Subject: Collaborative robot arm for palletising

Hello,

We build palletising and welding cells for mid-sized factories. We need a six-axis collaborative robot arm that people can work beside, about 400 a year.

It must carry 16 kg, gripper included, at a reach of 2000 mm from the shoulder axis to the tool axis, with the tool pointing down. It works two shifts, mostly within 1.7 m, and goes to full reach for the far pallet corners. Speeds: 120°/s at base and shoulder, 180°/s at the elbow, 225°/s at the wrist. It should return to a point within ±0.1 mm. Base and tool must each turn 300° either way. The factories are dusty and sometimes splashed: IP54. Nothing on the arm may snag on boxes or clothing.

It bolts to our pedestal, a flat closed plate 300 mm square with four M12 threads on a 150 mm square; we can add dowel holes to your drawing. The arm's base and its supply socket must stay within the plate. Our fitters lift it with a small hoist, so 70 kg at most. Tools mount on ISO 9409-1-50-4-M6 and plug into an 8-pin M8 socket with 24 V.

Our control cabinet gives 48 V DC and CAN through an M23 hybrid connector, and we can arrange its circuits to suit you. Average draw should be about 600 W.

The arm has to pass ISO 10218-1. On an emergency stop it must hold still and the gripper must keep its load. A trapped person must be freed with drive power off. The operator leads the arm by hand to teach it, and must see all round the tool whether it is live. A joint's electronics must be replaceable with the arm still on its pedestal.

We have machining, sheet metal, welding and assembly in house, and suppliers for forgings, extrusions, composites, castings of all kinds, plastic and rubber parts, surface treatment and electronics.

Regards

## Design

## What 16 kg at two metres asks

The payload weighs 16 × 9.81 = 157 N, so at 2.0 m it puts 314 N m on the shoulder. A link-by-link weight estimate adds about 316 N m for the arm itself: 630 N m in all. The elbow, 1022 mm from the tool axis, sees 160 N m from the load and about 255 N m with its own links. In the wrist, the flange is at most √(126² + 115²) = 171 mm from axis 4: 27 N m, about 32 with the wrist's own weight. A payload's centre lies further out: 64 N m lasting allows (64 − 5) / 157 = 0.375 m from axis 4, or about 240 mm in front of the flange.

An emergency stop at speed is worse. I estimate 1100 N m through the shoulder and 550 N m through the elbow, still to be tested.

## Layout

I use three parallel pitch axes on a turning base, then an offset wrist. The lengths are 978 mm from shoulder to elbow, 896 mm to axis 4 and 126 mm to axis 6: 2000 mm.

| Choice | Taken | Alternative, and why it loses |
|---|---|---|
| Drives | one in each joint | Motors in the base lighten the arm, but a belt on a 100 mm elbow pulley pulls 255 / 0.05 = 5.1 kN and stretches along a metre of arm |
| Shoulder gear | size 40, 170 mm across, in a 180 mm housing | Size 45 is 190 mm across and needs a housing of about 200 mm; only full reach would use it |
| Links | aluminium tube | Steel of equal diameter and stiffness needs a third of the wall, 1.7 mm: the same mass, and easily dented |
| Cables | loose through hollow joints | Slip rings turn without end, but 300° is enough, and they must carry the full drive current |
| Link screws | radial, under a rubber band | Axial screws need an outer flange and a flat spanner |

## Six drives from three sizes

Strain wave gears have no backlash to speak of and leave the middle open. The circular spline is the output, so the reduction is the catalogue ratio plus one. I allow a quarter for friction.

| | Axes 1, 2 | Axis 3 | Axes 4–6 |
|---|---|---|---|
| Static need, N m | 630 | 255 | 32 |
| Gear lasting / peak, N m | 586 / 841 | 281 / 459 | 64 / 107 |
| Reduction | 161 | 121 | 101 |
| Motor torque needed / lasting, N m | 5.2 / 5.8 | 2.8 / 3.1 | 0.42 / 0.85 |
| Motor speed needed / top, rpm | 3220 / 3300 | 3630 / 3700 | 3788 / 3800 |
| Brake at the output, N m | 7.5 × 161 = 1207 | 605 | 101 |

The base lifts nothing, but the outstretched arm tilts its output bearing with a little more than 630 N m, against 849 N m lasting. It therefore shares the shoulder's unit.

The shoulder exceeds its lasting torque by 7% at full reach. At 1.7 m the need falls to roughly 630 × 1.7 / 2.0 = 536 N m. The controller has to keep the cycle's mean below 586 N m.

Each joint has one encoder on the rotor and one on the output. A 19-bit step is 2.5 arc seconds, or 0.024 mm at 2 m.

## Stiff links, and joints that a straight driver reaches

The upper tube is 120 × 5 mm, the forearm 90 × 4 mm. With 16 kg at full reach they bend the tool down by 1.4 + 0.6 = 2.0 mm. Their ends are bonded into collars (the wrist's collar goes inside the tube) and pinned.

At each link face a spigot enters a bore, a dowel clocks it, and sixteen radial countersunk screws draw the bore onto the spigot. That grip carries the torque. At the shoulder and elbow faces it still has to be worked out at the largest play, against 1100 and 550 N m; if it falls short, they need closer spigots too. The wrist's three spigots are turned closer than the others, to g6 in an H7 bore: the play is at most 0.035 + 0.034 = 0.069 mm, and they should grip with about 140 N m even then. The other faces' fit would leave only 104 N m at its largest play, against a 107 N m peak.

## Pieces and processes at 400 arms a year

| Pieces | Material | Process, and what it asks |
|---|---|---|
| Foot, six joint housings, elbow bend | A356, heat treated to T6 | Gravity die casting, with sand cores in housings and bend; 1.5 mm stock on machined faces. High-pressure casting would wash out the cores |
| Two tubes | 6061-T6 | Drawn; only the seats are turned |
| Collars, motor cases, rear plates, bearing caps, guard tubes, tool housing | 6061-T6 | Turned, then drilled |
| Output flanges, tool hub, tool flange | 7075-T6 | Turned; stronger threads at the most loaded faces |
| Six rotor shafts | 42CrMo4 | Turned, hardened under the seal, ground |
| Cable plates, heat plates | 6061-T6, 8 mm | Laser cut, drilled; the cable plates are also bored for a bearing |
| Six caps | PC-ABS | Injection moulded, with draft along the joint's axis |
| Gap rings, screw bands, release boots; light ring | NBR; silicone | Compression moulded |
| Cap gaskets | closed-cell foam | Die cut |
| Seven circuit boards | FR4 | Etched and populated |

The ledge that carries the shoulder gear's screws is that casting's heaviest ring, so it needs chills. Gears, frameless motors, brakes, bearings, seals, encoders and connectors are bought.

## Power that stops, power that stays

I ask the cabinet for three 48 V rails. The drive rail feeds only the motor bridges. The stop rail feeds brake coils and gate drivers: when it drops, the spring brakes close and the bridges go dark. The logic rail stays live and also makes the tool's 24 V, so the gripper holds.

Four cables, three in the last length, run from board to board through every joint. An aluminium guard tube, 26 mm in bore at the arm joints and 12 mm at the wrist, keeps them off the rotor. They lie slack and wind round each other; a full turn takes up less than 1 mm of length.

In joints 1 to 3 an 8 mm plate leads the bridge's heat to a lug on the housing. At 20 W and an estimated 1.7 K/W the bridge runs about 35 K above it.

## Keeping dust out and grease in

A V-shaped rubber lip closes each turning gap. Bands cover the link screws, foam lies under each cap, and the cap screws carry O-rings. A glued rubber boot closes the hole for the brake release in each cap. Two shaft seals in each joint hold the gear's grease. The foot is open below and relies on the flat pedestal plate.

## Building and repairing

Motor, bearings, brake and board form a cartridge that slides into the housing from the output end. Gear, output flange and guard tube follow. The arm is then built upward from the foot, threading the harness at each face, and the caps go on last, each with its release boot and pin already glued in.

For a board change the cap comes off, then the cable plate and its standoffs, the heat plate where there is one, the guard tube's bearing and the output encoder ring. The board then comes out toward the cap. Set screws and removable retaining compound allow this.

## Check against the brief

The model that follows still lacks four things asked for below: a faster winding for the wrist motors, angled plugs under smooth guards, and an enabling device and an emergency stop at the hand. All but the winding guard people, so its release waits for them, or for a safety assessment that shows why the last two aren't needed.

| Target | Verdict |
|---|---|
| 16 kg at 2000 mm, tool down | Met for slow passing moves: 630 of 841 N m peak. Missed as continuous work, 7% over lasting torque |
| Two shifts within 1.7 m | To be tested; about 536 of 586 N m, standing still. Acceleration and the gears' life have to be worked out from the real cycle |
| 120 / 180 / 225°/s | To be tested under load: the motors' top speeds leave 2.5%, 1.9% and only 0.3% to spare. At the wrist that is 0.16 V of 48 V, which the harness can lose, so its motors need a faster winding |
| ±0.1 mm | To be tested |
| 300° at base and tool | Met, 360° each way |
| 70 kg | Met by estimate, 60 kg; to be weighed |
| Pedestal, 300 mm square | Met: foot 244 mm across, socket ends 136.5 mm behind the axis |
| Tool face, M8 socket, M23, 48 V, CAN | Met: four M6 on a 50 mm circle, eight poles with 24 V, and an M23 hybrid socket with 48 V and CAN poles |
| 600 W average | Missed as laid out: 13 A mean on the drive rail is 624 W, and held brakes, gate drivers and a fully loaded logic rail add about 58 W. The controller must hold the drive rail's mean to about 11 A; what that costs in cycle time has to be worked out |
| IP54, ISO 10218-1 | To be tested. At full reach 120°/s means 2.09 × 2.0 = 4.2 m/s beside people: a safety scanner must slow the arm when someone comes near, which costs cycle time |
| Nothing to snag | Met along the arm, where all cables run inside; missed at its ends, where the supply plug and the tool's M8 plug and cable stand out. Angled plugs under smooth guards must replace them; whether the foot's fits the plate has to be worked out |
| Hold on a stop, gripper keeps its load | Met by calculation: shoulder brake holds 1.9 times the static load, elbow 2.4, wrist 1.6 times its rated 64 N m |
| Freeing a person | Met without drive power: a recessed red boot in each cap presses the release button through a pin. A fingertip works it, or a pen at the wrists, where the cap's raised middle is close. The boot has 3 mm of room and the pin starts 0.7 mm off the button, which leaves 2.3 mm for the button's stroke. While held, the button also shorts the motor's windings through the bridge's low-side switches, fed from the logic rail, so that a loaded joint sinks instead of dropping; how fast is to be tested. Without the boot, four cap screws would have to come out first |
| Hand guiding, light all round | Light met by the ring at the tool, lit over 350 of 360°; the button is there, but guiding by motor current alone is to be tested. ISO 10218-1 also wants a three-position enabling device and an emergency stop at the hand. The model has neither: they must be added, or the safety assessment must show why not |
| Electronics replaced in place | Met: the 120 mm boards pass the heat lug's 123 mm bore, the 75 mm ones the wrist's 88 mm barrel |
| 400 a year | The processes suit 3200 castings and 2400 caps a year; the machining hours aren't shown and have to be worked out against the shop's capacity |

Weak spots that remain for now:

- At the forearm the wrist's 126 mm offset can add 157 × 0.126 = 20 N m of twist to the gear's peak torque, so this joint has to be tested. The grip at the largest play, an estimated 140 N m, is barely above 107 + 20 + 7 = 134 N m, the 7 being some 6 kg of wrist at the same offset, so the test must include hard acceleration.
- There are no hard stops; software limits the travel, the elbow to ±160° and axis 4 to ±130°. A fault could crush someone, so I ask the cabinet for a safety-rated monitor as well: it checks both encoders and the count of turns, and drops the stop rail early enough for the brakes to stop the joint before each limit. How early has to be measured on each joint.
- Folded right back, a wrist cap would pass the forearm with 2.8 mm to spare and could trap a finger. Axis 4's monitored limit of ±130° prevents that. It is a setting, as the joint itself turns 360° each way. Within it the cap stays 78 mm from the forearm's centre line, 78 − 48 = 30 mm from its widest ring, and a finger needs 25. It costs some poses: with the tool pointing down, the forearm can lean back at most 40° past the vertical, upward or downward. A tool that axis 5 turns back toward the forearm can still pinch there, which the safety assessment must look at.
- Braking from full speed loads the shoulder gear to nearly three quarters of its 1530 N m momentary limit. It also tilts the base's output bearing with about 1100 N m, above the 849 N m lasting rating; the gear's maker has to confirm that for short stops. If he refuses, the base needs a larger gear in a wider housing; softer brakes would leave 849 − 630 = 219 N m, not 1100 − 630 = 470 N m, to stop a falling arm, which would run on about twice as far.

design.py (build123d, millimetres) builds the pieces and their assembly, and ends with product, the parts list, where each made piece names the folder of its shop programs. Part 1 of 3:

FILE: design.py
"""Six-axis collaborative arm, 16 kg payload, 2000 mm reach, standing upright."""
import functools
import math
from types import SimpleNamespace as Sizes

from build123d import *


# ---------------------------------------------------------------- skeleton
SHOULDER_HEIGHT = 232  # floor to axis 2
UPPER_ARM = 978  # axis 2 to axis 3
FOREARM = 896  # axis 3 to axis 4
FOREARM_X = 35  # the forearm's centre from axis 1
JOINT_GAP = 7  # the ring between a housing's output end and the next link
SLANT = 20  # of every cap's seam
PAYLOAD = 16  # kg

# ---------------------------------------------------------------- fits and standard parts
SLIP = 0.07  # off a spigot's diameter
WRIST_SLIP = 0.04  # the same at the wrist's link faces, which are turned to H7/g6: 0.069 at most, or their grip falls below the gear's peak torque
PILOT = 0.01  # on the spigots that centre gear, cam and rear plate, k5 and tapped home: the wave generator runs within 0.03 of the gear's axis
FLOAT = 0.01  # play of the outer rings that slide in their seats
RING_FIT = 0.02  # off the seats of encoder rings
GEAR_PLAY = 0.6  # of a gear in its pocket
BOND = 0.1  # room for adhesive round a tube
SEAT_BOND = 0.04  # room for retaining compound on a seat
STATOR_BOND = 0.05  # the same round a stator, as its maker asks
PRESS, CASE_PRESS = 0.01, 0.02  # interference of a rotor bearing: k5 on the shaft, N6 in the motor case
LEAD_IN, EDGE_BREAK = 0.5, 0.3
PITCH = {2.5: 0.45, 3: 0.5, 4: 0.7, 5: 0.8, 6: 1}
CLEARANCE = {2.5: 2.9, 3: 3.4, 4: 4.5, 5: 5.5, 6: 6.6}
HEAD = {2.5: 4.5, 3: 5.5, 4: 7, 5: 8.5, 6: 10}  # ISO 4762
KEY = {2.5: 2, 3: 2.5, 4: 3, 5: 4, 6: 5}
COUNTERBORE = {3: 6, 5: 9.5, 6: 11}
SUNK_HEAD = 2.24  # ISO 10642, in diameters
SUNK_KEY = {3: 2, 4: 2.5, 5: 3, 6: 4}
BOLTS = 16  # screws round each link face and in each output flange

# ---------------------------------------------------------------- link faces
# A link ends in a bore. The next part's spigot enters it, a dowel clocks it, and radial countersunk screws lie under a rubber band
# The screws draw the bore's wall onto the spigot, and that grip carries the link's torque
BAND = 1.5  # that band's height over its seat
BAND_GRIP = 0.5  # a band is moulded 3% under size and stretched on; it is drawn only this far into its seat
HEAD_BELOW = 0.3  # the screws' heads under the band's seat
DOWEL_OUT = 2.5
SHOULDER_FACE = Sizes(name="Shoulder", d=179, bore=160, spigot=18, step=17.6, screw_at=9.2, screw=(6, 20), dowel=(3, 8))
ELBOW_FACE = Sizes(name="Elbow", d=149, bore=136, spigot=16, step=16, screw_at=8, screw=(5, 12), dowel=(2, 6))
FOREARM_FACE = Sizes(name="Forearm", d=128, bore=115, spigot=16, step=16, screw_at=8, screw=(5, 12), dowel=(2, 6))
WRIST_FACE = Sizes(name="Wrist", d=95, bore=82, spigot=10.5, step=11.5, screw_at=5.6, screw=(4, 12), dowel=(2, 6))

# ---------------------------------------------------------------- joints
# A joint's origin is where the axes of barrel and neck cross; +z points to the output, +x along the neck.
# Inside every joint
GASKET, GASKET_GAP = 3, 2  # closed-cell foam, free and squeezed
# The gap ring is a V-seal, higher than its room by the preload: its greased lip bends back that far on the housing's end, and follows a room that is 0.5 wider or narrower.
# The lip's force, some 0.05 N a millimetre, presses its dry back on the output flange, which takes it along.
# Like a band, it is moulded 3% under size and stretched on; it is drawn on its seat, with its lip free, in the middle of its room
GAP_RING = Sizes(seat=5.2, grip=0.15, room=2.8, body=(1.5, 2), lip=1, angle=45, preload=1)
BEARING_WIDTH, TUBE_BEARING_WIDTH = 7, 4
BEARING_SHOULDER = 1.5  # behind the front bearing's outer ring: it takes the wave generator's pull
BEARING_CAP = Sizes(flange=2.5, sunk=0.7, nip=0.03, wall=2.5, lip=1, screw=(3, 8))  # clamps that ring against the shoulder, and holds the rotor's seal
COIL_GAP = 1.2  # at both ends of the potted windings
BRAKE_FLOAT = 1  # the shaft's shoulder lies this far behind the brake's friction face, so that the disc floats and may wear
SNAP_RING = Sizes(t=1.5, wide=2.3, groove=1.6, gap=4, land=2.4)  # holds the rotor against the wave generator's pull
SEAL_FLOOR = SNAP_RING.groove + SNAP_RING.land + 1  # from the front bearing to the rotor's seal, where the shaft has stepped down to that seal's track
WASHER_PRELOAD = 0.2  # a wave washer is squeezed from its free height to that of its room; it is drawn only this far into its bearing
REAR_SPIGOT = 3
BOARD, POST_HOLE = 1.6, 3.2
READ_HEAD = (7, 12, 2.5)  # radial, along the track, high
READ_GAP = 0.5  # set with a shim, then held by the ring's set screw
RING = Sizes(high=7, disc=2, hub=3, screw=(3, 3), setting=0.8)  # encoder rings; setting: their room to slide
POSTS, POST_ANGLE, STUD = 4, 45, 6  # M3 standoffs from the rear plate to the cap; they touch neither board nor encoders
POST_SLOT = 8  # where they pass the board
PLATE_SCREWS = 4
PHASE_ANGLE, BRAKE_ANGLE, READ_ANGLE, RELEASE_ANGLE = 270, 90, 90, 68  # of the motor's leads, the brake's leads, the read heads and the brake's release button
CABLE_PLATE = Sizes(thick=8, rim=4, bar=6, lip=2, seat=4.5, shoulder=1.5, finger=10, screw=(3, 12))  # it carries the guard tube's rear bearing and anchors the harness
HEAT_PLATE = Sizes(thick=8, wide=46, slot=22, root=29.5, fork=41.5, r=68, low=1.6, screw=(3, 16), screw_r=64.7, screw_x=16.5)  # from the transistors to a lug of the housing
HEAT_LUG = Sizes(wide=44, bore=123, high=13, land=1)
WAVE_SCREWS = 6
BRAKE_SCREWS = 3
CAP_SCREW = (3, 8)
WELL, WELL_FLOOR, WELL_BOSS = 7, 2.5, 11  # round those screws
RIBS = Sizes(count=8, thick=1.3, deep=4, past=6, play=0.5)  # they enter the housing, and keep the cap from shifting sideways
LANE_GAP = 0.5  # between the harness's four cables
LEAST_BEND = 3  # of a cable, in diameters
BRAKE_WIRE = 1.2
GROMMET = Sizes(flange=2.5, thick=1.5, tight=0.2, bead=0.6, nose=1.2)
TIE = Sizes(wide=2.4, thick=1, hole=3, head=(4.5, 3.5, 4.5))

# What joints 1 to 3 share, and what the wrist joints share
ARM_KIT = Sizes(
    name="Arm", shaft_bore=33, nose=48, guard=(31, 26), front_bearing=(50, 65), rear_bearing=(40, 52), tube_bearing=(30, 37), snap_groove=48.8,
    guard_seat=Sizes(d=32, press=0.04, hub=(44, 7), collar=(38, 3)), bearing_cap=Sizes(d=90, pcd=80, screws=6),
    washer=Sizes(d=51.7, bore=45.5, t=0.6, free=4.6, high=2.4, newtons=100), seal=(55, 63, 5), rotor_seal=(48, 62, 8),
    wave_pcd=40.5, wave_screw=(4, 12), wave_floor=6, wave_pilot=3, plate=9, plate_screw=(4, 16), lead_hole=4, lead_pitch=5.4, lead_lane=57.5,
    ring=Sizes(d=54, motor_bore=36, output_bore=30, track=23, angle=160), post_r=54, post_spread=30, posts=(30, 15), cap_post=70,
    board_d=120, board_hole=33, neck_notch=(55, 24), hub=48, pad=Sizes(size=(11, 44, 1.5), r=35.5, low=1),
    harness=Sizes(name="Arm harness", says="48 V power and signal connector, keyed, latching, 2 poles of 45 A and 4 of 3 A", size=(9, 20), high=(9, 7), grams=4,
                  pins=[(0, -6.9, 2.5), (0, -0.9, 2.5), (-1.3, 4.4, 0.8), (1.3, 4.4, 0.8), (-1.3, 7, 0.8), (1.3, 7, 0.8)]),
    phases=Sizes(name="Arm motor", says="motor connector, keyed, latching, 3 poles, 60 A", size=(7, 19), high=(9, 7), grams=3, pins=[(0, 5.4 * k, 2.4) for k in (-1, 0, 1)]),
    neck_socket=36, tube_socket=44, phase_socket=47, brake_socket=48, release_r=50, wire=3.6, phase_wire=3)
WRIST_KIT = Sizes(
    name="Wrist", shaft_bore=18, nose=28, guard=(16, 12), front_bearing=(30, 42), rear_bearing=(25, 37), tube_bearing=(15, 21), snap_groove=29,
    guard_seat=Sizes(d=17, press=0.03, hub=(24, 3), collar=(21, 2)), bearing_cap=Sizes(d=63, pcd=54, screws=4),
    washer=Sizes(d=36.6, bore=31, t=0.4, free=3.4, high=1.8, newtons=60), seal=(35, 42, 4), rotor_seal=(28, 40, 7),
    wave_pcd=23, wave_screw=(2.5, 8), wave_floor=3, wave_pilot=1.5, plate=7.5, plate_screw=(3, 14), lead_hole=2.4, lead_pitch=3.6, lead_lane=36.3,
    ring=Sizes(d=32, motor_bore=21, output_bore=15, track=13.5, angle=135), post_r=33, post_spread=23, posts=(25, 11), cap_post=50,
    board_d=75, board_hole=18, neck_notch=(33, 13), hub=31, pad=None,
    harness=Sizes(name="Wrist harness", says="48 V power and signal connector, keyed, latching, 2 poles of 20 A and 4 of 3 A", size=(7, 10), high=(6, 5), grams=1.5,
                  pins=[(-1.3, -2.5, 1.7), (-1.3, 2.5, 1.7), *((2.2, y, 0.8) for y in (-3, -1, 1, 3))]),  # it passes the guard tube and the board's notch
    phases=Sizes(name="Wrist motor", says="motor connector, keyed, latching, 3 poles, 20 A", size=(5, 12), high=(6, 5), grams=1, pins=[(0, 3.6 * k, 1.6) for k in (-1, 0, 1)]),
    neck_socket=22, tube_socket=26, phase_socket=29, brake_socket=31, release_r=30, wire=2.6, phase_wire=1.8)
RELEASE_BUTTON = Sizes(name="Brake release button", size=(5, 8), high=8, plunger=(4, 4), pins=[(0, -2.5, 1), (0, 2.5, 1)])
# A rubber boot in the cap, with a pin that presses that button. gap: from pin to button; room: for the boot to give; its knob lies 1 below the cap's crown
RELEASE_BOOT = Sizes(d=13, seat=10.4, thick=0.7, knob=5, high=3.6, room=3, guide=3, boss=16, pin=5, gap=0.7)
SMALL_PLUG = Sizes(name="Two-pole", says="wire-to-board connector, keyed, 2 poles, 2 mm pitch, 2 A", size=(4.5, 6), high=(5, 3), grams=0.3, pins=[(0, -1, 0.8), (0, 1, 0.8)])
SIGNAL_PLUG = Sizes(name="Tool signal", says="wire-to-board connector, keyed, 8 poles, 1.25 mm pitch, 1.5 A", size=(4, 12), high=(4, 2), grams=0.4,
                    pins=[(0, 1.25 * (k - 3.5), 0.55) for k in range(8)])


def stations(j):
    """Adds the places along a joint's axis, from the output back to the cap."""
    kit, gear, motor = j.kit, j.gear, j.motor
    j.gear_seat = j.front - 0.5 - gear.screw[0] - gear.high
    j.gear_face = j.gear_seat + gear.long
    j.rim = j.front + JOINT_GAP
    j.flange_face = j.rim + j.face.spigot
    j.hub_face = j.flange_face + kit.guard_seat.hub[1]
    j.seal_top = j.gear_face + kit.seal[2] + 0.5
    j.shaft_nose = j.gear_face - gear.spline + kit.wave_pilot
    j.case_top = j.gear_seat + gear.brim - 1.2
    j.bearing_cap = j.gear_seat - BEARING_CAP.sunk
    j.bearing_front = j.bearing_cap + BEARING_CAP.nip
    j.bearing_back = j.bearing_front - BEARING_WIDTH
    j.rotor_seal_floor = j.bearing_cap + SEAL_FLOOR
    j.rotor_seal_top = j.rotor_seal_floor + kit.rotor_seal[2]
    j.case_seat = j.gear_seat - j.case_flange
    j.ledge_back = j.case_seat - j.ledge
    j.case_floor = j.bearing_cap - BEARING_WIDTH - BEARING_SHOULDER
    j.stack_front = j.case_floor - COIL_GAP - motor.coil
    j.stack_back = j.stack_front - motor.stack
    j.plate_front = j.stack_back - motor.coil - COIL_GAP
    j.case_end = j.plate_front - REAR_SPIGOT
    j.plate_back = j.case_end - kit.plate
    j.board_front = j.plate_back - kit.posts[0]
    j.board_back = j.board_front - BOARD
    j.motor_ring = j.board_front + READ_HEAD[2] + READ_GAP  # the faces that are read
    j.output_ring = j.board_back - READ_HEAD[2] - READ_GAP
    j.heat_seat = j.board_back - HEAT_PLATE.low
    j.sheet_front = j.board_back - kit.posts[1]  # the cable plate
    j.sheet_back = j.sheet_front - CABLE_PLATE.thick
    j.tube_end = j.sheet_front - TUBE_BEARING_WIDTH
    j.cap_seat = j.plate_back - kit.cap_post
    return j


# Gears: lasting, peak and momentary torque at the output, and the output bearing's lasting tilting moment; they lose a quarter in friction.
# All are catalogue units; size 40 is the largest that a housing of 180 takes. Level at full reach with full load, the arm asks 630 N m of it:
# three quarters of its peak torque and of its bearing's tilting moment, and 7% over its lasting torque, which is a limit on a cycle's mean. The controller keeps to that mean.
# Motors: lasting torque, its phase current, and top speed.
# Each brake holds about twice what the outstretched, loaded arm asks of its joint. Closing at full speed with the load on its way down,
# they put 1100 N m through the shoulder's gear and 550 through the elbow's: under three quarters of the momentary torque.
SHOULDER_BRAKING = 1100  # N m, the load that joints 1 and 2 are built for
SHOULDER = stations(Sizes(
    name="Shoulder", face=SHOULDER_FACE, kit=ARM_KIT, speed=120,
    d=180, front=92, neck=119, crotch=2, seam=63, cap=Sizes(pin=40, end=109, far=60, near=7, side=None, full=1, wall=3, disc=None),
    wall=6, ledge=15, ledge_thread=12, ledge_bore=146, case_flange=5, case_d=134, case_dowel=(5, 10), plate_pcd=125, lead_r=51, wire=ARM_KIT.wire,
    gear=Sizes(size=40, ratio=160, d=170, pcd=158, screws=12, screw=(6, 50), brim=4, brim_bore=140, high=34, race=133, roller=6,
               long=51, spline=17, spline_d=135, out_pcd=122, out_screw=(6, 16), teeth_d=101.6,
               rated=586, peak=841, momentary=1530, tilt=849, grams=(340, 1900, 1250, 800, 800)),
    motor=Sizes(d=115, stack=35, coil=6.5, gap_d=87, bore=72, rim=2.8, slots=24, torque=5.8, peak=16, rpm=3300, amps=38, grams=(770, 430, 490)),
    brake=Sizes(d=94, long=19, flange=2.5, disc=4, armature=3, pcd=85, sleeve=7, bore=39, flats=37, screw=(4, 25), torque=7.5, watts=20, grams=(500, 125, 60))))
ELBOW = stations(Sizes(
    name="Elbow", face=ELBOW_FACE, kit=ARM_KIT, speed=180,
    d=150, front=85, neck=101, crotch=6, seam=55, cap=Sizes(pin=42, end=94, far=42, near=6, side=None, full=1, wall=3, disc=None),
    wall=5.5, ledge=11, ledge_thread=11, ledge_bore=122, case_flange=5, case_d=120, case_dowel=(4, 10), plate_pcd=110, lead_r=46, wire=WRIST_KIT.wire,
    gear=Sizes(size=32, ratio=120, d=142, pcd=132, screws=12, screw=(5, 40), brim=3.6, brim_bore=111, high=27, race=115, roller=4.5,
               long=42, spline=14, spline_d=110, out_pcd=100, out_screw=(5, 16), teeth_d=81.3,
               rated=281, peak=459, momentary=892, tilt=580, grams=(230, 1010, 900, 440, 390)),
    motor=Sizes(d=100, stack=20, coil=6, gap_d=75, bore=62, rim=2.5, slots=24, torque=3.1, peak=9, rpm=3700, amps=23, grams=(340, 240, 230)),
    brake=Sizes(d=84, long=19, flange=2.5, disc=4, armature=3, pcd=76, sleeve=7, bore=39, flats=37, screw=(4, 25), torque=5, watts=16, grams=(370, 95, 45))))
WRIST = stations(Sizes(
    name="Wrist", face=WRIST_FACE, kit=WRIST_KIT, speed=225,
    d=96, front=58, neck=61, crotch=3.5, seam=35, cap=Sizes(pin=13.5, end=69, far=14, near=5, side=16, full=1.4, wall=2.5, disc=Sizes(d=58, high=5, off=-4, edge=4)),  # folded right back, the cap would pass the forearm by 2.8: the safety monitor's limit for axis 4 prevents it
    wall=4, ledge=8, ledge_thread=8, ledge_bore=76, case_flange=3, case_d=74, case_dowel=(3, 8), plate_pcd=67, lead_r=27.2, wire=WRIST_KIT.wire,
    gear=Sizes(size=20, ratio=100, d=90, pcd=84, screws=12, screw=(3, 25), brim=3, brim_bore=69, high=17, race=73, roller=2.8,
               long=28.5, spline=8.5, spline_d=70, out_pcd=62, out_screw=(3, 10), teeth_d=50.8,
               rated=64, peak=107, momentary=191, tilt=187, grams=(70, 240, 270, 115, 85)),
    motor=Sizes(d=60, stack=18, coil=4.5, gap_d=43, bore=33, rim=1.8, slots=18, torque=0.85, peak=2.4, rpm=3800, amps=6.3, grams=(125, 70, 85)),
    brake=Sizes(d=50, long=14, flange=1.5, disc=3, armature=2, pcd=43.5, sleeve=5, bore=24, flats=22, screw=(3, 20), torque=1, watts=8, grams=(90, 20, 10))))
AIR_GAP = 0.6
CAST_STOCK = 1.5  # on the machined faces of castings
CAST_FILLET = 1.8

# ---------------------------------------------------------------- foot
FOOT_D, FOOT_FLANGE, FOOT_CONE_D = 244, 22, 232
FOOT_HEIGHT = SHOULDER_HEIGHT - SHOULDER.rim
FOOT_WALL = 7
FOOT_BOLT, FOOT_BOLT_HOLE, FOOT_SPOT = 75, 13.5, 21  # four M12 with ISO 7092 washers on a 150 square; the pedestal closes the foot
FOOT_POCKET_R = 12
FOOT_DOWEL, FOOT_DOWEL_R, FOOT_DOWEL_ANGLE = 8, 112, 34
FOOT_DRAFT = 2
FOOT_EDGE = 0.5  # chamfer round the milled underside
INLET = Sizes(y=115.5, z=44, pad=44, spot=31, thread=20, pitch=1.5, wall=18)  # the supply socket at the back
CLIP_LUG = Sizes(y=87, wide=12, spot=18, screw=(5, 12))  # behind that socket, for the clip that takes the twist and pull of axis 1's harness
CLIP = Sizes(d=8, wide=12, t=0.8, liner=1.5, rim=1.2, bend=1.5, gap=0.2, hole=5.3, screw_at=12.5, end=18.5, run=4.7, arc=281)  # a rubber-lined P-clip
CLIP_WASHER = (5.3, 10, 1)  # ISO 7089

# ---------------------------------------------------------------- tubes, collars and elbow bend
UPPER_TUBE = Sizes(d=120, wall=5)
FOREARM_TUBE = Sizes(d=90, wall=4)
COLLAR_FLANGE, COLLAR_LIP = 5, 1.5
SKIM = 0.3  # turned off a side of the drawn tubes where a collar is bonded
TUBE_PINS, TUBE_PIN, TUBE_PIN_WALL = 2, 6, 1.2  # spring pins, which bear the offset of holes drilled apart; the adhesive plugs them
SHOULDER_COLLAR = Sizes(face=SHOULDER_FACE, tube=UPPER_TUBE, cone_d=148, top=34, floor=-15, pin_at=-7, pin=24)
ELBOW_COLLAR = Sizes(face=ELBOW_FACE, tube=UPPER_TUBE, cone_d=135, top=18, floor=-14, pin_at=-6, pin=12)
FOREARM_COLLAR = Sizes(face=FOREARM_FACE, tube=FOREARM_TUBE, cone_d=104, top=15, floor=-14, pin_at=-6, pin=16)
WRIST_COLLAR = Sizes(face=WRIST_FACE, tube=FOREARM_TUBE, ring_d=93, top=12, sleeve=35, bore=66, pin_at=27, pin=12)
BEND_TOP, BEND_FULL, BEND_WALL = 95, 1.2, 5.5

UPPER_X = SHOULDER.neck + SHOULDER.rim
BEND_FACE = UPPER_X - ELBOW.rim - FOREARM_X
ELBOW_Z = SHOULDER_HEIGHT + UPPER_ARM
WRIST_Z = ELBOW_Z + FOREARM
WRIST_OFFSET = WRIST.rim + WRIST.neck
UPPER_TUBE.long = UPPER_ARM - SHOULDER.neck - SHOULDER_COLLAR.floor - ELBOW.neck - ELBOW_COLLAR.floor
FOREARM_TUBE.long = FOREARM - BEND_TOP - FOREARM_COLLAR.floor - WRIST.neck - WRIST_COLLAR.top

# ---------------------------------------------------------------- tool end, along axis 6 from axis 5
TOOL_D, TOOL_BORE = 95, 72
HUB_TOP, LIGHT_FROM, LIGHT_TO, TOOL_SHOULDER, TOOL_FACE = 69, 95, 103, 108, 115
LIGHT_BORE, LIGHT_PILOT = 90, 1
LIGHT_STRIP = Sizes(seat=86, long=262.5, wide=5, thick=1.6, watts=1.3, angle=50, notch=6, lead=0.8)  # it lies close behind the ring, and shines outward all round
LIGHT_SQUEEZE = 1.2  # the silicone light ring is its own seal
TOOL_SCREWS, TOOL_SCREW, TOOL_SCREW_R = 6, (4, 45), 39.5
TOOL_DOWEL, TOOL_DOWEL_ANGLES = (3, 8), (38, 202)  # two at each face of the tool housing, unevenly spaced: it and the flange go on one way only
ISO_FLANGE = Sizes(rim=63, recess=31.5, recess_depth=6, pcd=50, thread=6, dowel=6, back=99)  # ISO 9409-1-50-4-M6
SIDE_Z = 82  # button and tool socket
BUTTON = Sizes(angle=240, thread=12, pitch=1, seat=46, spot=16, bezel=15, body=14)
TOOL_SOCKET = Sizes(angle=0, thread=8, pitch=1, seat=46.5, spot=12, body=13)
TOOL_BOARD = Sizes(d=68, post=12, post_r=24.6, post_angle=75, posts=3, hole=14, notch=(24, 14), plug_r=22, harness_angle=135, harness_r=24, tie_r=12.5)
TOOL_BOARD_Z = WRIST.flange_face + TOOL_BOARD.post
LIGHT_Z = (LIGHT_FROM + LIGHT_PILOT + LIGHT_TO) / 2

UP = (Align.CENTER, Align.CENTER, Align.MIN)
FLIP = Rot(180, 0, 0)


# ================================================================ features that many pieces share
def chamfered(outline):
    """The corners (radius, z) of an outline; a third number chamfers that corner."""
    points = []
    for k, (r, z, *cut) in enumerate(outline):
        if not cut:
            points.append((r, z))
            continue
        for other in (outline[k - 1], outline[(k + 1) % len(outline)]):
            share = cut[0] / math.dist((r, z), other[:2])
            points.append((r + (other[0] - r) * share, z + (other[1] - z) * share))
    return points


def half_section(outline):
    """A sketch to revolve about z."""
    return Face(Wire.make_polygon([(r, 0, z) for r, z in chamfered(outline)]))


def rounded(section, radius, *corners):
    """A half section with some of its corners (radius, z) filleted."""
    return section.fillet_2d(radius, [section.vertices().sort_by_distance((r, 0, z))[0] for r, z in corners])


def ring_section(bore, d, low, high, *edge):
    return half_section([(bore / 2, low, *edge), (d / 2, low, *edge), (d / 2, high, *edge), (bore / 2, high, *edge)])


def circle_of(count, radius, z, start=0, under=False):
    """Places round the axis that look up, or down if under."""
    return [Rot(0, 0, start + k * 360 / count) * Pos(radius, 0, z) * (FLIP if under else Pos()) for k in range(count)]


def spokes(count, radius, z, start=0):
    """Places round the axis that look outward."""
    return [place * Rot(0, 90, 0) for place in circle_of(count, radius, z, start)]


def drilled(places, d, depth, sink=0, counterbore=None):
    return Sizes(places=places, d=d, depth=depth, sink=sink, counterbore=counterbore, tap=0, ream=False)


def reamed(places, d, depth):
    return Sizes(places=places, d=d, depth=depth, sink=0, counterbore=None, tap=0, ream=True)


def tapped(places, size, thread, pitch=None):
    """A thread that is whole to the given depth, with the tap's run-out and the drill's chip room behind it."""
    pitch = pitch or PITCH[size]
    return Sizes(places=places, d=size - pitch, depth=thread + 4 * pitch, sink=0, counterbore=None, tap=size, pitch=pitch, tap_depth=thread + 2 * pitch, ream=False)


def with_lead_in(holes):
    """The same holes, with their mouths chamfered."""
    holes.sink = (holes.tap or holes.d) + 2 * EDGE_BREAK
    return holes


def cut_holes(*sets):
    """Cuts each set of holes into the part that is being built."""
    for holes in sets:
        r = holes.d / 2
        wide, seat = (holes.tap or holes.d) / 2, -holes.counterbore[1] if holes.counterbore else 0
        mouth = [(holes.counterbore[0] / 2, 0), (holes.counterbore[0] / 2, seat)] if holes.counterbore else []
        mouth += [(holes.sink / 2, seat), (wide, seat + wide - holes.sink / 2)] if holes.sink else [(wide, seat)]
        if holes.tap:
            mouth += [(wide, -holes.tap_depth), (r, -holes.tap_depth)]
        cutter = Solid.revolve(half_section([(0, 0.2), (mouth[0][0], 0.2), *mouth, (r, -holes.depth), (0, -holes.depth - 0.36 * r)]).rotate(Axis.Z, 90), 360, Axis.Z)
        with Locations(*holes.places):
            add(cutter, mode=Mode.SUBTRACT)


def turned(outline, *holes):
    """A piece revolved about z, with its holes."""
    with BuildPart() as piece:
        revolve(half_section(outline), Axis.Z)
        cut_holes(*holes)
    return piece.part


def arc_point(start, corner, end, t, full=1):
    """A point on the conic that leaves start toward corner and arrives at end from it."""
    a, b, c = (1 - t) ** 2, 2 * t * (1 - t) * full, t * t
    return (Vector(start) * a + Vector(corner) * b + Vector(end) * c) / (a + b + c)


def loop(point, count=48):
    """A smooth closed section through point(angle)."""
    return Wire([Edge.make_spline([point(k * math.tau / count) for k in range(count)], periodic=True, parameters=list(range(count + 1)))])


def section_between(a, b, half_width):
    """An ellipse through two points of the middle plane y = 0."""
    return loop(lambda angle: (a + b) / 2 + (b - a) / 2 * math.cos(angle) + Vector(0, half_width * math.sin(angle), 0), 24)


# ---------------------------------------------------------------- link faces: z = 0 is the face, +z points out of the bore
def link_screw_places(face):
    return spokes(BOLTS, face.d / 2 - BAND - HEAD_BELOW, -face.screw_at, 180 / BOLTS)


def dowel_radius(face):
    return (face.d / 2 - BAND + face.bore / 2) / 2


def link_bore_outline(face):
    r = face.bore / 2
    return [(0, 1), (r + LEAD_IN, 1), (r + LEAD_IN, 0), (r, -LEAD_IN), (r, -face.spigot - 1), (0, -face.spigot - 1)]


def link_bore_holes(face, at):
    """Screw holes and dowel hole of a link's end."""
    size, outer = face.screw[0], face.d / 2 - BAND
    screws = drilled([at * p for p in spokes(BOLTS, outer, -face.screw_at, 180 / BOLTS)], CLEARANCE[size], outer - face.bore / 2 + 1, sink=SUNK_HEAD * size + 2 * HEAD_BELOW)
    return screws, reamed([at * Pos(dowel_radius(face), 0, 0)], face.dowel[0], face.dowel[1] - DOWEL_OUT)


def link_spigot_holes(face, at=Pos(), bore=0):
    """Threads and dowel hole of the part that enters a link's end. A thin wall round its bore is tapped through."""
    size, length = face.screw
    thread, wall = length - (face.d / 2 - BAND - HEAD_BELOW - face.bore / 2), (face.bore - bore) / 2
    threads = tapped([at * p for p in spokes(BOLTS, face.bore / 2, -face.screw_at, 180 / BOLTS)], size, thread if wall > thread + size else wall + 0.3)
    return threads, drilled([at * Pos(dowel_radius(face), 0, 0) * FLIP], face.dowel[0] + 0.1, DOWEL_OUT + 0.5)


def add_link_end(face, at):
    """Adds the band's seat to the casting that is being built."""
    with Locations(at * Pos(0, 0, -face.step - 1)):
        Cylinder(face.d / 2 - BAND, face.step + 1, align=UP)


def bore_link_end(face, at):
    with Locations(at):
        add(Solid.revolve(half_section(link_bore_outline(face)), 360, Axis.Z), mode=Mode.SUBTRACT)
    cut_holes(*link_bore_holes(face, at))


def band_outline(face):
    """Flat rubber band over the link screws."""
    inner, low, high = face.d / 2 - BAND - BAND_GRIP, -face.step + 0.2, -0.2
    return [(inner, low), (face.d / 2, low, 0.3), (face.d / 2, high, 0.3), (inner, high)]


# ================================================================ joint housing and cap
def neck_face(j):
    return Location(Plane((j.neck, 0, 0), x_dir=(0, 0, 1), z_dir=(1, 0, 0)))


def seam_plane(j, offset=0):
    """The slanted plane between housing and cap; its z points into the housing, its x down the slope toward the neck."""
    slant = math.radians(SLANT)
    return Plane((0, 0, -j.seam), x_dir=(math.cos(slant), 0, -math.sin(slant)), z_dir=(math.sin(slant), 0, math.cos(slant))).offset(offset)


def neck_blend(j):
    """The neck, lofted from its round end through saddle-shaped sections that run out into the barrel."""
    barrel, neck = j.d / 2 - 0.15, j.face.d / 2

    def saddle(angle, t):
        y, along = neck * math.sin(angle), math.cos(angle)
        side, x = math.sin(angle) ** 2, math.sqrt(barrel ** 2 - y ** 2)
        run_out = (x - 0.3 - 0.04 * barrel * side, y, along * (neck + j.crotch + 0.9 * barrel * side ** 2))
        return arc_point((j.neck - j.face.step, y, neck * along), (x, y, neck * along), run_out, t)

    sections = [loop(lambda angle: saddle(angle, k / 6)) for k in range(7)]
    root = loop(lambda angle: (0, 0.3 * barrel * math.sin(angle), 0.3 * barrel * math.cos(angle)))
    return Solid(Shell([*Shell.make_loft(sections).faces(), *Shell.make_loft([sections[-1], root], ruled=True).faces(), Face(sections[0]), Face(root)]))


def housing_skin(j, stock=0):
    """Barrel and neck as one solid, with stock on the output end."""
    with BuildPart() as skin:
        with Locations((0, 0, -j.cap.end)):
            Cylinder(j.d / 2, j.cap.end + j.front + stock, align=UP, rotation=(0, 0, 180))
        add(neck_blend(j))
    return skin.part


def heat_lug(j):
    """As cast on the barrel's wall, where it takes the heat of the transistors. Board and leads pass inside it"""
    with BuildPart() as lug:
        with BuildSketch(Plane.XY.offset(j.heat_seat - CAST_STOCK)) as plan:
            Rectangle(HEAT_LUG.wide, j.d / 2, align=(Align.CENTER, Align.MAX))
            Circle(HEAT_LUG.bore / 2, mode=Mode.SUBTRACT)
            fillet(plan.vertices().group_by(Axis.Y)[-1], CAST_FILLET)
        extrude(amount=HEAT_LUG.high + CAST_STOCK)
    return lug.part


def heat_screw_places(z, under=False):
    aside = math.degrees(math.asin(HEAT_PLATE.screw_x / HEAT_PLATE.screw_r))
    return [circle_of(1, HEAT_PLATE.screw_r, z, PHASE_ANGLE + side * aside, under)[0] for side in (-1, 1)]


def heat_lug_holes(j):
    return tapped(heat_screw_places(j.heat_seat, under=True), HEAT_PLATE.screw[0], HEAT_PLATE.screw[1] - HEAT_PLATE.thick)


def housing_room(j, stock=0, prints=0):
    """The hollow: the gear's pocket, the ledge that carries the drive, the barrel behind it, and the neck."""
    pocket, ledge, inner = (j.gear.d + GEAR_PLAY) / 2 - stock, j.ledge_bore / 2 - stock, j.d / 2 - j.wall
    front, back, throat = j.front + 1 + prints, -j.cap.end - 1 - prints, j.face.bore / 2 - CAST_STOCK
    lead_in = [] if stock else [LEAD_IN]
    mouth = [(pocket, front)] if stock else [(pocket + LEAD_IN, front), (pocket + LEAD_IN, j.front), (pocket, j.front - LEAD_IN)]
    with BuildPart() as room:
        with Locations(Plane.YZ):
            Cone(inner - 1, throat, j.neck - j.face.spigot - 3, align=UP)
            Cylinder(throat, j.neck + 1 + prints, align=UP)
        with Locations((0, 0, j.ledge_back)):  # the barrel's wall runs on through the neck as far as the ledge
            Cylinder(j.d / 2 - 1, j.front, align=UP, rotation=(0, 0, 180), mode=Mode.SUBTRACT)
        barrel = [(0, front), *mouth, (pocket, j.case_seat + stock), (ledge, j.case_seat + stock, *lead_in), (ledge, j.ledge_back),
                  (inner, j.ledge_back), (inner, back), (0, back)]
        corners = [(inner, j.ledge_back), *([(pocket, j.case_seat + stock)] if stock else [])]
        revolve(rounded(half_section(barrel), CAST_FILLET, *corners).rotate(Axis.Z, 180), Axis.Z)
        if j.kit.pad:
            add(heat_lug(j), mode=Mode.SUBTRACT)
    return room.part


def gear_screw_places(j, z):
    return circle_of(j.gear.screws, j.gear.pcd / 2, z)


def case_dowel_place(j, z):
    return circle_of(1, j.gear.pcd / 2, z, 180 + 180 / j.gear.screws)


def ledge_holes(j):
    return tapped(gear_screw_places(j, j.case_seat), j.gear.screw[0], j.ledge_thread), reamed(case_dowel_place(j, j.case_seat), j.case_dowel[0], j.case_dowel[1] - j.case_flange + 0.5)


def joint_housing(j):
    with BuildPart() as housing:
        add(housing_skin(j))
        add_link_end(j.face, neck_face(j))
        split(bisect_by=seam_plane(j, GASKET_GAP / 2), keep=Keep.TOP)
        add(housing_room(j), mode=Mode.SUBTRACT)
        bore_link_end(j.face, neck_face(j))
        cut_holes(*ledge_holes(j))
        if j.kit.pad:
            with Locations(Pos(0, 0, j.heat_seat) * FLIP):  # the heat plate's seat
                Cylinder(j.d / 2 - j.wall - HEAT_LUG.land, 2 * CAST_STOCK, align=UP, mode=Mode.SUBTRACT)
            cut_holes(heat_lug_holes(j))
    return housing.part


def cap_dome(j, inset=0, past=0):
    """The cap's body, lofted from the slanted rim to the flat crown. With inset, the room inside, which runs past the rim."""
    cap, r = j.cap, j.d / 2 - inset
    slope, crown = math.tan(math.radians(SLANT)), -cap.end + inset
    rim = -j.seam - GASKET_GAP / 2 / math.cos(math.radians(SLANT)) + past

    def side(way, corner, t):
        start = rim - way * r * slope
        draft = math.tan(math.radians(1.5)) * (start - crown)
        return arc_point((way * r, 0, start), (way * (r - draft), 0, crown + 0.02 * corner), (way * (r - corner), 0, crown), t, cap.full)

    def section(t):
        far, near = side(-1, cap.far - 0.6 * inset, t), side(1, cap.near - 0.6 * inset, t)
        return section_between(far, near, side(1, cap.side - 0.6 * inset, t).X if cap.side else (near.X - far.X) / 2)

    with BuildPart() as dome:
        add(Solid.make_loft([section(t) for t in (0, 0.06, 0.14, 0.25, 0.37, 0.5, 0.63, 0.75, 0.86, 0.94, 1)]))
        if cap.disc:
            with Locations((cap.disc.off, 0, crown - cap.disc.high)):
                Cone(cap.disc.d / 2 - 1 - inset, cap.disc.d / 2 - inset, cap.disc.high + 3, align=UP)
            fillet(dome.edges().sort_by(Axis.Z)[0], cap.disc.edge - inset)
    return dome.part


def cap_wells(j):
    """Pockets and holes for the cap's four screws."""
    floor = j.cap_seat - WELL_FLOOR
    well = [(0, j.cap_seat), (1.7, j.cap_seat), (1.75, floor), (WELL / 2, floor), (WELL / 2 + 0.6, floor - 25), (0, floor - 25)]
    return [place * Solid.revolve(half_section(well), 360, Axis.Z) for place in circle_of(POSTS, j.kit.post_r, 0, POST_ANGLE)]


def release_seat(j):
    """The release boot's seat in the cap, in line with the button on the board."""
    top = j.board_back - RELEASE_BUTTON.high - RELEASE_BUTTON.plunger[1]
    return circle_of(1, j.kit.release_r, top - RELEASE_BOOT.gap - j.cap.pin, RELEASE_ANGLE)[0]


def release_well():
    """Pocket for the boot, room for it to give, and the pin's guide; z = 0 is the boot's seat."""
    boot = RELEASE_BOOT
    hole, end = boot.pin / 2 + 0.2, boot.room + boot.guide + 1
    return Solid.revolve(half_section([(0, end), (hole, end), (hole, boot.room), (boot.seat / 2, boot.room), (boot.seat / 2, 0), (boot.d / 2, 0),
                                       (boot.d / 2 + 0.3, -25), (0, -25)]), 360, Axis.Z)


def cap_ribs(j, wide, long, lead_in=0):
    """Drafted blades that start past the rim, inside the housing, and run toward the crown."""
    blades = []
    for place in circle_of(RIBS.count, j.d / 2 - j.wall - RIBS.play - RIBS.deep, 0, 180 / RIBS.count):
        tip = RIBS.past - j.seam - place.position.X * math.tan(math.radians(SLANT))
        with BuildPart() as blade:
            with BuildSketch():
                Rectangle(wide, RIBS.thick, align=(Align.MIN, Align.CENTER))
            extrude(amount=-long, taper=-0.6)
            if lead_in:
                chamfer(blade.edges().group_by(Axis.Z)[-1].sort_by(Axis.X)[-1], lead_in)
        blades.append(place * Pos(0, 0, tip) * blade.part)
    return blades


def rib_tips(j):
    return cap_ribs(j, RIBS.deep, RIBS.past + 4, lead_in=1)


def cap_room(j):
    with BuildPart() as room:
        add(cap_dome(j, j.cap.wall, 0.5))
        with Locations(*circle_of(POSTS, j.kit.post_r, j.cap_seat, POST_ANGLE, under=True)):
            Cone(WELL_BOSS / 2, WELL_BOSS / 2 + 0.6, 25, align=UP, mode=Mode.SUBTRACT)
        with Locations(release_seat(j) * Pos(0, 0, RELEASE_BOOT.room + RELEASE_BOOT.guide) * FLIP):
            Cone(RELEASE_BOOT.boss / 2, RELEASE_BOOT.boss / 2 + 0.6, 25, align=UP, mode=Mode.SUBTRACT)
        add(cap_ribs(j, RIBS.deep + j.wall, j.cap.end), mode=Mode.SUBTRACT)
    return room.part


def joint_cap(j):
    with BuildPart() as cap:
        add(cap_dome(j))
        add(cap_room(j), mode=Mode.SUBTRACT)
        add(cap_wells(j), mode=Mode.SUBTRACT)
        add(release_seat(j) * release_well(), mode=Mode.SUBTRACT)
        add(rib_tips(j))
    return cap.part


def gasket_radii(j):
    """Half axes of the gasket's outside and inside."""
    return [(r / math.cos(math.radians(SLANT)), r) for r in (j.d / 2 - 0.7, j.d / 2 - j.wall)]


def cap_gasket(j):
    outside, inside = gasket_radii(j)
    with BuildPart() as gasket:
        with BuildSketch():
            Ellipse(*outside)
            Ellipse(*inside, mode=Mode.SUBTRACT)
        extrude(amount=GASKET)
    return gasket.part


# ================================================================ the drive's made pieces
def inner_ring_d(bearing):
    return bearing[0] + 0.28 * (bearing[1] - bearing[0])


def motor_case_outline(j):
    """A cup with the gear's spigot and the front bearing's seat on the same side; the stator is bonded in from behind."""
    bearing, stator, recess = (j.kit.front_bearing[1] - CASE_PRESS) / 2, (j.motor.d + STATOR_BOND) / 2, j.kit.bearing_cap.d / 2
    lip, coils = j.kit.front_bearing[1] / 2 - BEARING_SHOULDER, j.motor.d / 2 - j.motor.rim + 1
    spigot, pilot = (j.gear.brim_bore + PILOT) / 2, (j.ledge_bore - SLIP) / 2
    return [(recess, j.bearing_cap), (recess, j.case_top, EDGE_BREAK), (spigot, j.case_top, 0.4), (spigot, j.gear_seat), (j.gear.d / 2, j.gear_seat, 0.3),
            (j.gear.d / 2, j.case_seat, 0.3), (pilot, j.case_seat), (pilot, j.case_seat - 6, LEAD_IN), (j.case_d / 2, j.case_seat - 6), (j.case_d / 2, j.case_end, LEAD_IN),
            (stator, j.case_end, LEAD_IN), (stator, j.stack_front), (coils, j.stack_front), (coils, j.case_floor), (lip, j.case_floor), (lip, j.bearing_back),
            (bearing, j.bearing_back), (bearing, j.bearing_cap, EDGE_BREAK)]


def bearing_cap_places(kit, z):
    return circle_of(kit.bearing_cap.screws, kit.bearing_cap.pcd / 2, z, 180 / kit.bearing_cap.screws)


def motor_case_holes(j):
    size, length = j.kit.plate_screw
    return (drilled(gear_screw_places(j, j.gear_seat), CLEARANCE[j.gear.screw[0]], j.case_flange + 0.5),
            drilled(case_dowel_place(j, j.gear_seat), j.case_dowel[0] + 0.1, j.case_flange + 0.5),
            tapped(bearing_cap_places(j.kit, j.bearing_cap), BEARING_CAP.screw[0], BEARING_CAP.screw[1] - BEARING_CAP.flange),
            tapped(circle_of(PLATE_SCREWS, j.plate_pcd / 2, j.case_end, under=True), size, length - j.kit.plate))


def bearing_cap_outline(kit):
    """z = 0 lies on the front bearing's outer ring. Flange sealant closes its seat in the motor case."""
    rim, seal, top = (kit.bearing_cap.d - SLIP) / 2, kit.rotor_seal[1] / 2, SEAL_FLOOR + kit.rotor_seal[2]
    lip, boss = seal - BEARING_CAP.lip, seal + BEARING_CAP.wall
    return [(lip, 0, EDGE_BREAK), (rim, 0, EDGE_BREAK), (rim, BEARING_CAP.flange), (boss, BEARING_CAP.flange), (boss, top, EDGE_BREAK), (seal, top, LEAD_IN), (seal, SEAL_FLOOR), (lip, SEAL_FLOOR)]


def bearing_cap_holes(kit):
    size = BEARING_CAP.screw[0]
    return drilled(bearing_cap_places(kit, BEARING_CAP.flange), CLEARANCE[size], BEARING_CAP.flange + 0.5, sink=SUNK_HEAD * size + 0.2)


def rear_plate_outline(j):
    kit = j.kit
    bearing, spigot = (kit.rear_bearing[1] + FLOAT) / 2, (j.motor.d + STATOR_BOND + PILOT) / 2
    floor, lip = j.plate_front - BEARING_WIDTH - kit.washer.high, kit.washer.bore / 2 - 0.25
    return [(bearing, j.plate_front, LEAD_IN), (spigot, j.plate_front, LEAD_IN), (spigot, j.case_end), (j.case_d / 2, j.case_end, 0.3),
            (j.case_d / 2, j.plate_back, LEAD_IN), (lip, j.plate_back, 0.3), (lip, floor), (bearing, floor)]


def lead_angles(j):
    """Where the three phase leads pass the rear plate."""
    return [PHASE_ANGLE + k * math.degrees(j.kit.lead_pitch / j.lead_r) for k in (-1, 0, 1)]


def lead_places(j):
    return [circle_of(1, j.lead_r, j.plate_back, angle, under=True)[0] for angle in lead_angles(j)]


def board_post_places(kit, z, under=False):
    """The standoffs that carry board and cable plate."""
    return [place for side in (1, -1) for place in circle_of(2, kit.post_r, z, side * kit.post_spread, under)]


def cap_post_places(kit, z):
    return circle_of(POSTS, kit.post_r, z, POST_ANGLE, under=True)


def rear_plate_holes(j):
    kit, through = j.kit, j.kit.plate + REAR_SPIGOT
    return (drilled(circle_of(PLATE_SCREWS, j.plate_pcd / 2, j.plate_back, under=True), CLEARANCE[kit.plate_screw[0]], kit.plate + 0.5),
            drilled(lead_places(j), kit.lead_hole, through + 0.5),
            tapped(circle_of(BRAKE_SCREWS, j.brake.pcd / 2, j.plate_back, under=True), j.brake.screw[0], through),
            tapped(board_post_places(kit, j.plate_back, under=True) + cap_post_places(kit, j.plate_back), 3, through))


def journals(j):
    """The seats of a rotor shaft, ground in one holding: diameter, from, to. The first is the seal's track, hardened to 55 HRC, and runs on into the cam's pilot;
    the front bearing and its snap ring pass over it without touching."""
    return [(j.kit.nose + PILOT, j.rotor_seal_floor, j.shaft_nose), (j.kit.front_bearing[0] + PRESS, j.bearing_back, j.bearing_cap + SNAP_RING.groove + SNAP_RING.land),
            (j.kit.rear_bearing[0] + PRESS, brake_hub(j), j.plate_front), (j.kit.ring.motor_bore - RING_FIT, j.motor_ring, j.motor_ring + RING.high + RING.setting)]


def brake_hub(j):
    return j.plate_back - j.brake.flange + BRAKE_FLOAT


def rotor_shaft_outline(j, stock=0):
    kit = j.kit
    nose, front, rear, ring = (size / 2 + stock for size, _, _ in journals(j))
    front_stop, rear_stop = math.floor(inner_ring_d(kit.front_bearing)) / 2, math.floor(inner_ring_d(kit.rear_bearing)) / 2
    magnets, collar, collar_front = (j.motor.bore - SEAT_BOND) / 2, j.motor.bore / 2 + 2, j.case_floor - COIL_GAP
    bore, hub = kit.shaft_bore / 2, (j.brake.bore - SLIP) / 2
    _, lead, _, ring_front = (end for _, _, end in journals(j))
    return [(bore, j.shaft_nose, 0.3), (nose, j.shaft_nose, 0.3 + stock), (nose, j.rotor_seal_floor - stock), (front, lead - stock), (front, j.bearing_back), (front_stop, j.bearing_back),
            (front_stop, collar_front), (collar, collar_front, 0.3), (collar, j.stack_front + 2, 0.3), (magnets, j.stack_front + 2),
            (magnets, j.stack_back - 2, LEAD_IN), (rear_stop, j.stack_back - 2), (rear_stop, j.plate_front), (rear, j.plate_front), (rear, brake_hub(j), 0.2),
            (hub, brake_hub(j)), (hub, ring_front), (ring, ring_front), (ring, j.motor_ring, 0.3 + stock), (bore, j.motor_ring, 0.3)]


def rotor_shaft_holes(j):
    size, length = j.kit.wave_screw
    return (tapped(circle_of(WAVE_SCREWS, j.kit.wave_pcd / 2, j.shaft_nose), size, length - j.kit.wave_floor),)


def rotor_shaft(j):
    with BuildPart() as shaft:
        revolve(half_section(rotor_shaft_outline(j)), Axis.Z)
        cut_holes(*rotor_shaft_holes(j))
        revolve(ring_section(j.kit.snap_groove, j.motor.bore, j.bearing_front, j.bearing_front + SNAP_RING.groove), Axis.Z, mode=Mode.SUBTRACT)
        with Locations(*circle_of(2, j.brake.flats / 2 - 0.02 + 5, brake_hub(j), under=True)):  # flats, on which the brake's disc floats
            Box(10, j.brake.bore, brake_hub(j) - j.motor_ring, align=UP, mode=Mode.SUBTRACT)
    return shaft.part


def flange_outline(j, rim_top, spigot_d, slip=SLIP):
    """An output flange: seat of the gap ring, rim, spigot and hub, and inside the seats of guard tube, lip seal and circular spline."""
    rim, under, step = j.face.d / 2, j.front + 0.5, j.front + GAP_RING.room
    spigot, ring_seat, pilot = (spigot_d - slip) / 2, rim - GAP_RING.seat, j.gear.spline_d / 2 + SLIP / 2
    guard, hub, seal = j.kit.guard_seat.d / 2, j.kit.guard_seat.hub[0] / 2, j.kit.seal[1] / 2
    return [(guard, j.hub_face, 0.3), (hub, j.hub_face, 0.3), (hub, j.flange_face), (spigot, j.flange_face, 0.8), (spigot, rim_top), (rim, rim_top, 0.3), (rim, step, EDGE_BREAK),
            (ring_seat, step), (ring_seat, under, 0.3), (pilot, under, LEAD_IN), (pilot, j.gear_face), (seal, j.gear_face, LEAD_IN), (seal, j.seal_top), (guard, j.seal_top, 0.3)]


def output_screw_holes(j):
    size = j.gear.out_screw[0]
    return drilled(circle_of(BOLTS, j.gear.out_pcd / 2, j.flange_face), CLEARANCE[size], j.flange_face - j.gear_face + 0.5, counterbore=(COUNTERBORE[size], size + 0.5))


def output_flange_outline(j):
    return flange_outline(j, j.rim, j.face.bore, WRIST_SLIP if j is WRIST else SLIP)


def output_flange_holes(j):
    return (output_screw_holes(j), *link_spigot_holes(j.face, Pos(0, 0, j.rim) * FLIP))


def gap_ring_outline(j):
    """A body on the flange's seat, and a lip that slants from it out to the housing's end."""
    seat, back, slant = j.face.d / 2 - GAP_RING.seat, j.front + GAP_RING.room + GAP_RING.preload / 2, math.radians(GAP_RING.angle)
    bore, body, front, tip = seat - GAP_RING.grip, seat + GAP_RING.body[0], back - GAP_RING.body[1], j.front - GAP_RING.preload / 2
    root = back - GAP_RING.lip / math.cos(slant)
    edge = body + (root - tip) / math.tan(slant)
    return [(bore, back), (bore, front), (body, front), (body, root), (edge, tip), (edge + GAP_RING.lip * math.sin(slant), tip + GAP_RING.lip * math.cos(slant)), (body, back)]


def guard_tube_outline(j):
    """Shrunk into the output flange up to its collar, it shields the harness from the rotor. Its rear end carries the output encoder's ring, and beside that runs in a bearing."""
    outer, bore, ring, size = j.kit.guard[0] / 2, j.kit.guard[1] / 2, (j.kit.ring.output_bore - RING_FIT) / 2, j.kit.guard_seat
    seat, collar, top, shoulder = (size.d + size.press) / 2, size.collar[0] / 2, j.hub_face + size.collar[1], j.output_ring + RING.setting
    return [(bore, top, 0.6), (collar, top, 0.3), (collar, j.hub_face), (seat, j.hub_face), (seat, j.seal_top + 0.3), (outer, j.seal_top - 0.7), (outer, shoulder), (ring, shoulder),
            (ring, j.tube_end, 0.3), (bore, j.tube_end, 0.6)]


def board_holes(kit):
    return [place.position for place in board_post_places(kit, 0)]


def socket_kinds(kit):
    return kit.harness, kit.harness, kit.phases, SMALL_PLUG


def socket_seats(kit):
    """Radius and angle of the sockets for the harness toward the neck and through the guard tube, the motor and the brake."""
    return (kit.neck_socket, 0), (kit.tube_socket, 180), (kit.phase_socket, PHASE_ANGLE), (kit.brake_socket, BRAKE_ANGLE)


def socket_places(j):
    """All look toward the cap."""
    return [circle_of(1, radius, j.board_back, angle, under=True)[0] for radius, angle in socket_seats(j.kit)]


def pin_holes(kind, place):
    """Plated holes for a socket's pins."""
    return [drilled([place * Pos(x, y, 0)], hole, BOARD + 0.2) for x, y, hole in kind.pins]


def release_place(j):
    return circle_of(1, j.kit.release_r, j.board_back, RELEASE_ANGLE, under=True)[0]


def cut_notch(angle, floor, wide, corner=1.5):
    """Cuts a notch into the edge of the round sketch that is being built."""
    with Locations(Rot(0, 0, angle) * Pos(floor, 0)):
        RectangleRounded(floor, wide, corner, align=(Align.MIN, Align.CENTER), mode=Mode.SUBTRACT)


def drive_board_outline(kit):
    """Seen from the cap. Notches pass the harness's plug, the leads of motor and brake, and the cap's standoffs."""
    with BuildSketch() as outline:
        Circle(kit.board_d / 2)
        lead_floor = kit.lead_lane - kit.phase_wire / 2 - 1
        cut_notch(0, *kit.neck_notch)
        cut_notch(-PHASE_ANGLE, lead_floor, 2 * kit.lead_pitch + kit.phase_wire + 2)
        cut_notch(-BRAKE_ANGLE, lead_floor, SMALL_PLUG.size[1])
        for k in range(POSTS):
            cut_notch(POST_ANGLE + k * 360 / POSTS, kit.post_r - POST_SLOT / 2, POST_SLOT, 3)
        Circle(kit.board_hole / 2, mode=Mode.SUBTRACT)
        with Locations(*board_holes(kit)):
            Circle(POST_HOLE / 2, mode=Mode.SUBTRACT)
    return outline.sketch


def drive_board(j):
    with BuildPart() as board:
        extrude(drive_board_outline(j.kit), amount=BOARD)
        for kind, place in (*zip(socket_kinds(j.kit), socket_places(j)), (RELEASE_BUTTON, release_place(j))):
            cut_holes(*pin_holes(kind, FLIP * Pos(0, 0, -j.board_front) * place))
    return board.part


def bundle_half(d):
    """Half the width of the harness, whose four cables lie in a square."""
    return d + LANE_GAP / 2


def tie_radius(kit):
    """The middle of the cable plate's tongue, to which the harness from the neck is tied."""
    return board_holes(kit)[0].X + CABLE_PLATE.rim - CABLE_PLATE.bar / 2


def tie_hole_places(at, d):
    return [at * Pos(0, side * (bundle_half(d) + TIE.thick / 2), 0) for side in (-1, 1)]

def cable_plate_outline(kit):
    """A hub, and two rails that leave a finger's room on each side of the plugs. The harness is tied to a tongue at the neck's end, and slips out past its tip."""
    post, rim, hub = board_holes(kit)[0], CABLE_PLATE.rim, kit.hub / 2
    throat, root, end, tip = post.Y - rim, post.X - rim, post.X + rim, bundle_half(kit.wire)
    bay = max(throat, kit.harness.size[1] / 2 + CABLE_PLATE.finger)
    with BuildSketch() as outline:
        RectangleRounded(2 * end, 2 * (bay + rim), rim)
        with GridLocations(hub + root, 0, 2, 1):
            RectangleRounded(root - hub, 2 * bay, rim / 2, mode=Mode.SUBTRACT)
        with GridLocations(2 * end, 0, 2, 1):
            RectangleRounded(2 * (end - hub), 2 * throat, rim / 2, mode=Mode.SUBTRACT)
        with Locations((tie_radius(kit), -tip)):
            RectangleRounded(CABLE_PLATE.bar, post.Y + tip, TIE.thick, align=(Align.CENTER, Align.MIN))
        Circle(kit.guard[1] / 2, mode=Mode.SUBTRACT)
    return outline.sketch


def cable_plate_bores(kit):
    """Diameter and depth of the bearing's seat, and of the room for the grommet's bead below it."""
    return (kit.tube_bearing[1] + FLOAT, CABLE_PLATE.seat), (kit.tube_bearing[1] - 2 * CABLE_PLATE.shoulder, CABLE_PLATE.thick - CABLE_PLATE.lip)


def cable_plate_holes(kit):
    t = CABLE_PLATE.thick
    return drilled(board_post_places(kit, t), CLEARANCE[CABLE_PLATE.screw[0]], t + 0.3), drilled(tie_hole_places(Pos(tie_radius(kit), 0, t), kit.wire)[1:], TIE.hole, t + 0.3)


def cable_plate(kit):
    """z = 0 faces the cap. The plate centres itself on the guard tube's bearing before it is screwed down."""
    with BuildPart() as plate:
        extrude(cable_plate_outline(kit), amount=CABLE_PLATE.thick)
        for d, depth in cable_plate_bores(kit):
            with Locations(Pos(0, 0, CABLE_PLATE.thick) * FLIP):
                Cylinder(d / 2, depth, align=UP, mode=Mode.SUBTRACT)
        chamfer(plate.faces().sort_by(Axis.Z)[-1].edges().filter_by(lambda edge: edge.is_closed), EDGE_BREAK)
        cut_holes(*cable_plate_holes(kit))
    return plate.part


def heat_plate_outline():
    """A bar over the transistors, and two legs that pass the motor's plug."""
    size = HEAT_PLATE
    with BuildSketch() as outline:
        with Locations((0, -size.root)):
            Rectangle(size.wide, size.r, align=(Align.CENTER, Align.MAX))
        Circle(size.r, mode=Mode.INTERSECT)
        with Locations((0, -size.fork)):
            Rectangle(size.slot, size.r, align=(Align.CENTER, Align.MAX), mode=Mode.SUBTRACT)
        fillet(outline.vertices(), 2)
    return outline.sketch


def heat_plate_holes():
    return drilled(heat_screw_places(HEAT_PLATE.thick), CLEARANCE[HEAT_PLATE.screw[0]], HEAT_PLATE.thick + 0.3)


# ================================================================ the drive's bought units
def gear_holes(j):
    return drilled(gear_screw_places(j, j.gear_seat + j.gear.high), CLEARANCE[j.gear.screw[0]], j.gear.high + 1)


def roller_row(j, play):
    """Corners of the crossed rollers' row: its middle's height, and its half diagonal."""
    return j.gear_seat + (j.gear.brim + j.gear.high) / 2 + 0.5, j.gear.roller / math.sqrt(2) + play


def flexspline(j):
    """Hat type: the brim is screwed to the housing, the teeth lie at the open end."""
    gear, top = j.gear, j.gear_seat + j.gear.brim
    outer, end = gear.teeth_d / 2, j.gear_face - 1
    return turned([(gear.brim_bore / 2, j.gear_seat, 0.3), (gear.d / 2, j.gear_seat), (gear.d / 2, top), (outer, top), (outer, end), (outer - 0.8, end),
                   (outer - 0.8, top - 0.6), (gear.brim_bore / 2, top - 0.6)], gear_holes(j))


def output_bearing_outer(j):
    gear, bore = j.gear, j.gear.race / 2 + 0.3
    low, high = j.gear_seat + gear.brim, j.gear_seat + gear.high
    middle, roller = roller_row(j, 0.05)
    relief = [(bore, low + 1), (gear.brim_bore / 2, low + 1), (gear.brim_bore / 2, low)] if gear.brim_bore > gear.race else [(bore, low)]  # the diaphragm flexes freely
    return turned([*relief, (gear.d / 2, low), (gear.d / 2, high, 0.4), (bore, high), (bore, middle + roller - 0.3), (gear.race / 2 + roller, middle), (bore, middle - roller + 0.3)], gear_holes(j))


def output_bearing_inner(j):
    """With its row of crossed rollers."""
    gear, race = j.gear, j.gear.race / 2
    low, high, bore = j.gear_seat + gear.brim + 1, j.gear_face - gear.spline, gear.teeth_d / 2 + 2
    middle, roller = roller_row(j, 0)
    return turned([(bore, low), (race, low), (race, middle - roller), (race + roller, middle), (race, middle + roller), (race, high, 0.4), (bore, high)])


def spline_thread(j):
    return min(2 * j.gear.out_screw[0] + 1, j.gear.spline - 1)


def circular_spline(j):
    gear = j.gear
    with BuildPart() as spline:
        revolve(half_section([(gear.teeth_d / 2 + 0.1, j.gear_face - gear.spline), (gear.spline_d / 2, j.gear_face - gear.spline), (gear.spline_d / 2, j.gear_face, LEAD_IN),
                              (gear.teeth_d / 2 + 0.1, j.gear_face)]), Axis.Z)
        with Locations(*circle_of(BOLTS, gear.out_pcd / 2, j.gear_face)):
            Hole(gear.out_screw[0] / 2, spline_thread(j))
    return spline.part


def wave_generator(j):
    """Cam and its thin bearing, with the hub on which the lip seal runs."""
    kit, low = j.kit, j.gear_face - j.gear.spline
    cam, hub, bore, floor = j.gear.teeth_d / 2 - 0.85, kit.seal[0] / 2, kit.shaft_bore / 2, j.shaft_nose + kit.wave_floor
    recess, top = (kit.wave_pcd + HEAD[kit.wave_screw[0]] + 1) / 2, j.seal_top - 0.8
    return turned([(kit.nose / 2, low, 0.3), (cam, low, LEAD_IN), (cam, j.gear_face - 1.5, LEAD_IN), (hub, j.gear_face - 1.5), (hub, top, LEAD_IN), (recess, top), (recess, floor),
                   (bore, floor), (bore, j.shaft_nose), (kit.nose / 2, j.shaft_nose)],
                  drilled(circle_of(WAVE_SCREWS, kit.wave_pcd / 2, floor), CLEARANCE[kit.wave_screw[0]], kit.wave_floor))


def stator_stack(j):
    motor = j.motor
    with BuildPart() as stack:
        revolve(ring_section(motor.gap_d, motor.d, j.stack_back, j.stack_front, 0.3), Axis.Z)
        with Locations(*circle_of(motor.slots, motor.gap_d / 2, j.stack_back)):
            Box(2.4, 1.2, motor.stack, align=UP, mode=Mode.SUBTRACT)  # slot mouths
    return stack.part


def stator_windings(j):
    inner, outer = j.motor.gap_d / 2 + 1.3, j.motor.d / 2 - j.motor.rim
    with BuildPart() as windings:
        for root, tip in ((j.stack_front, j.stack_front + j.motor.coil), (j.stack_back, j.stack_back - j.motor.coil)):
            revolve(half_section([(inner, root), (outer, root), (outer, tip, 1), (inner, tip, 1)]), Axis.Z)
    return windings.part


def magnet_ring(j):
    with BuildPart() as ring:
        revolve(ring_section(j.motor.bore, j.motor.gap_d - 2 * AIR_GAP, j.stack_back - 2, j.stack_front + 2, 0.3), Axis.Z)
    return ring.part
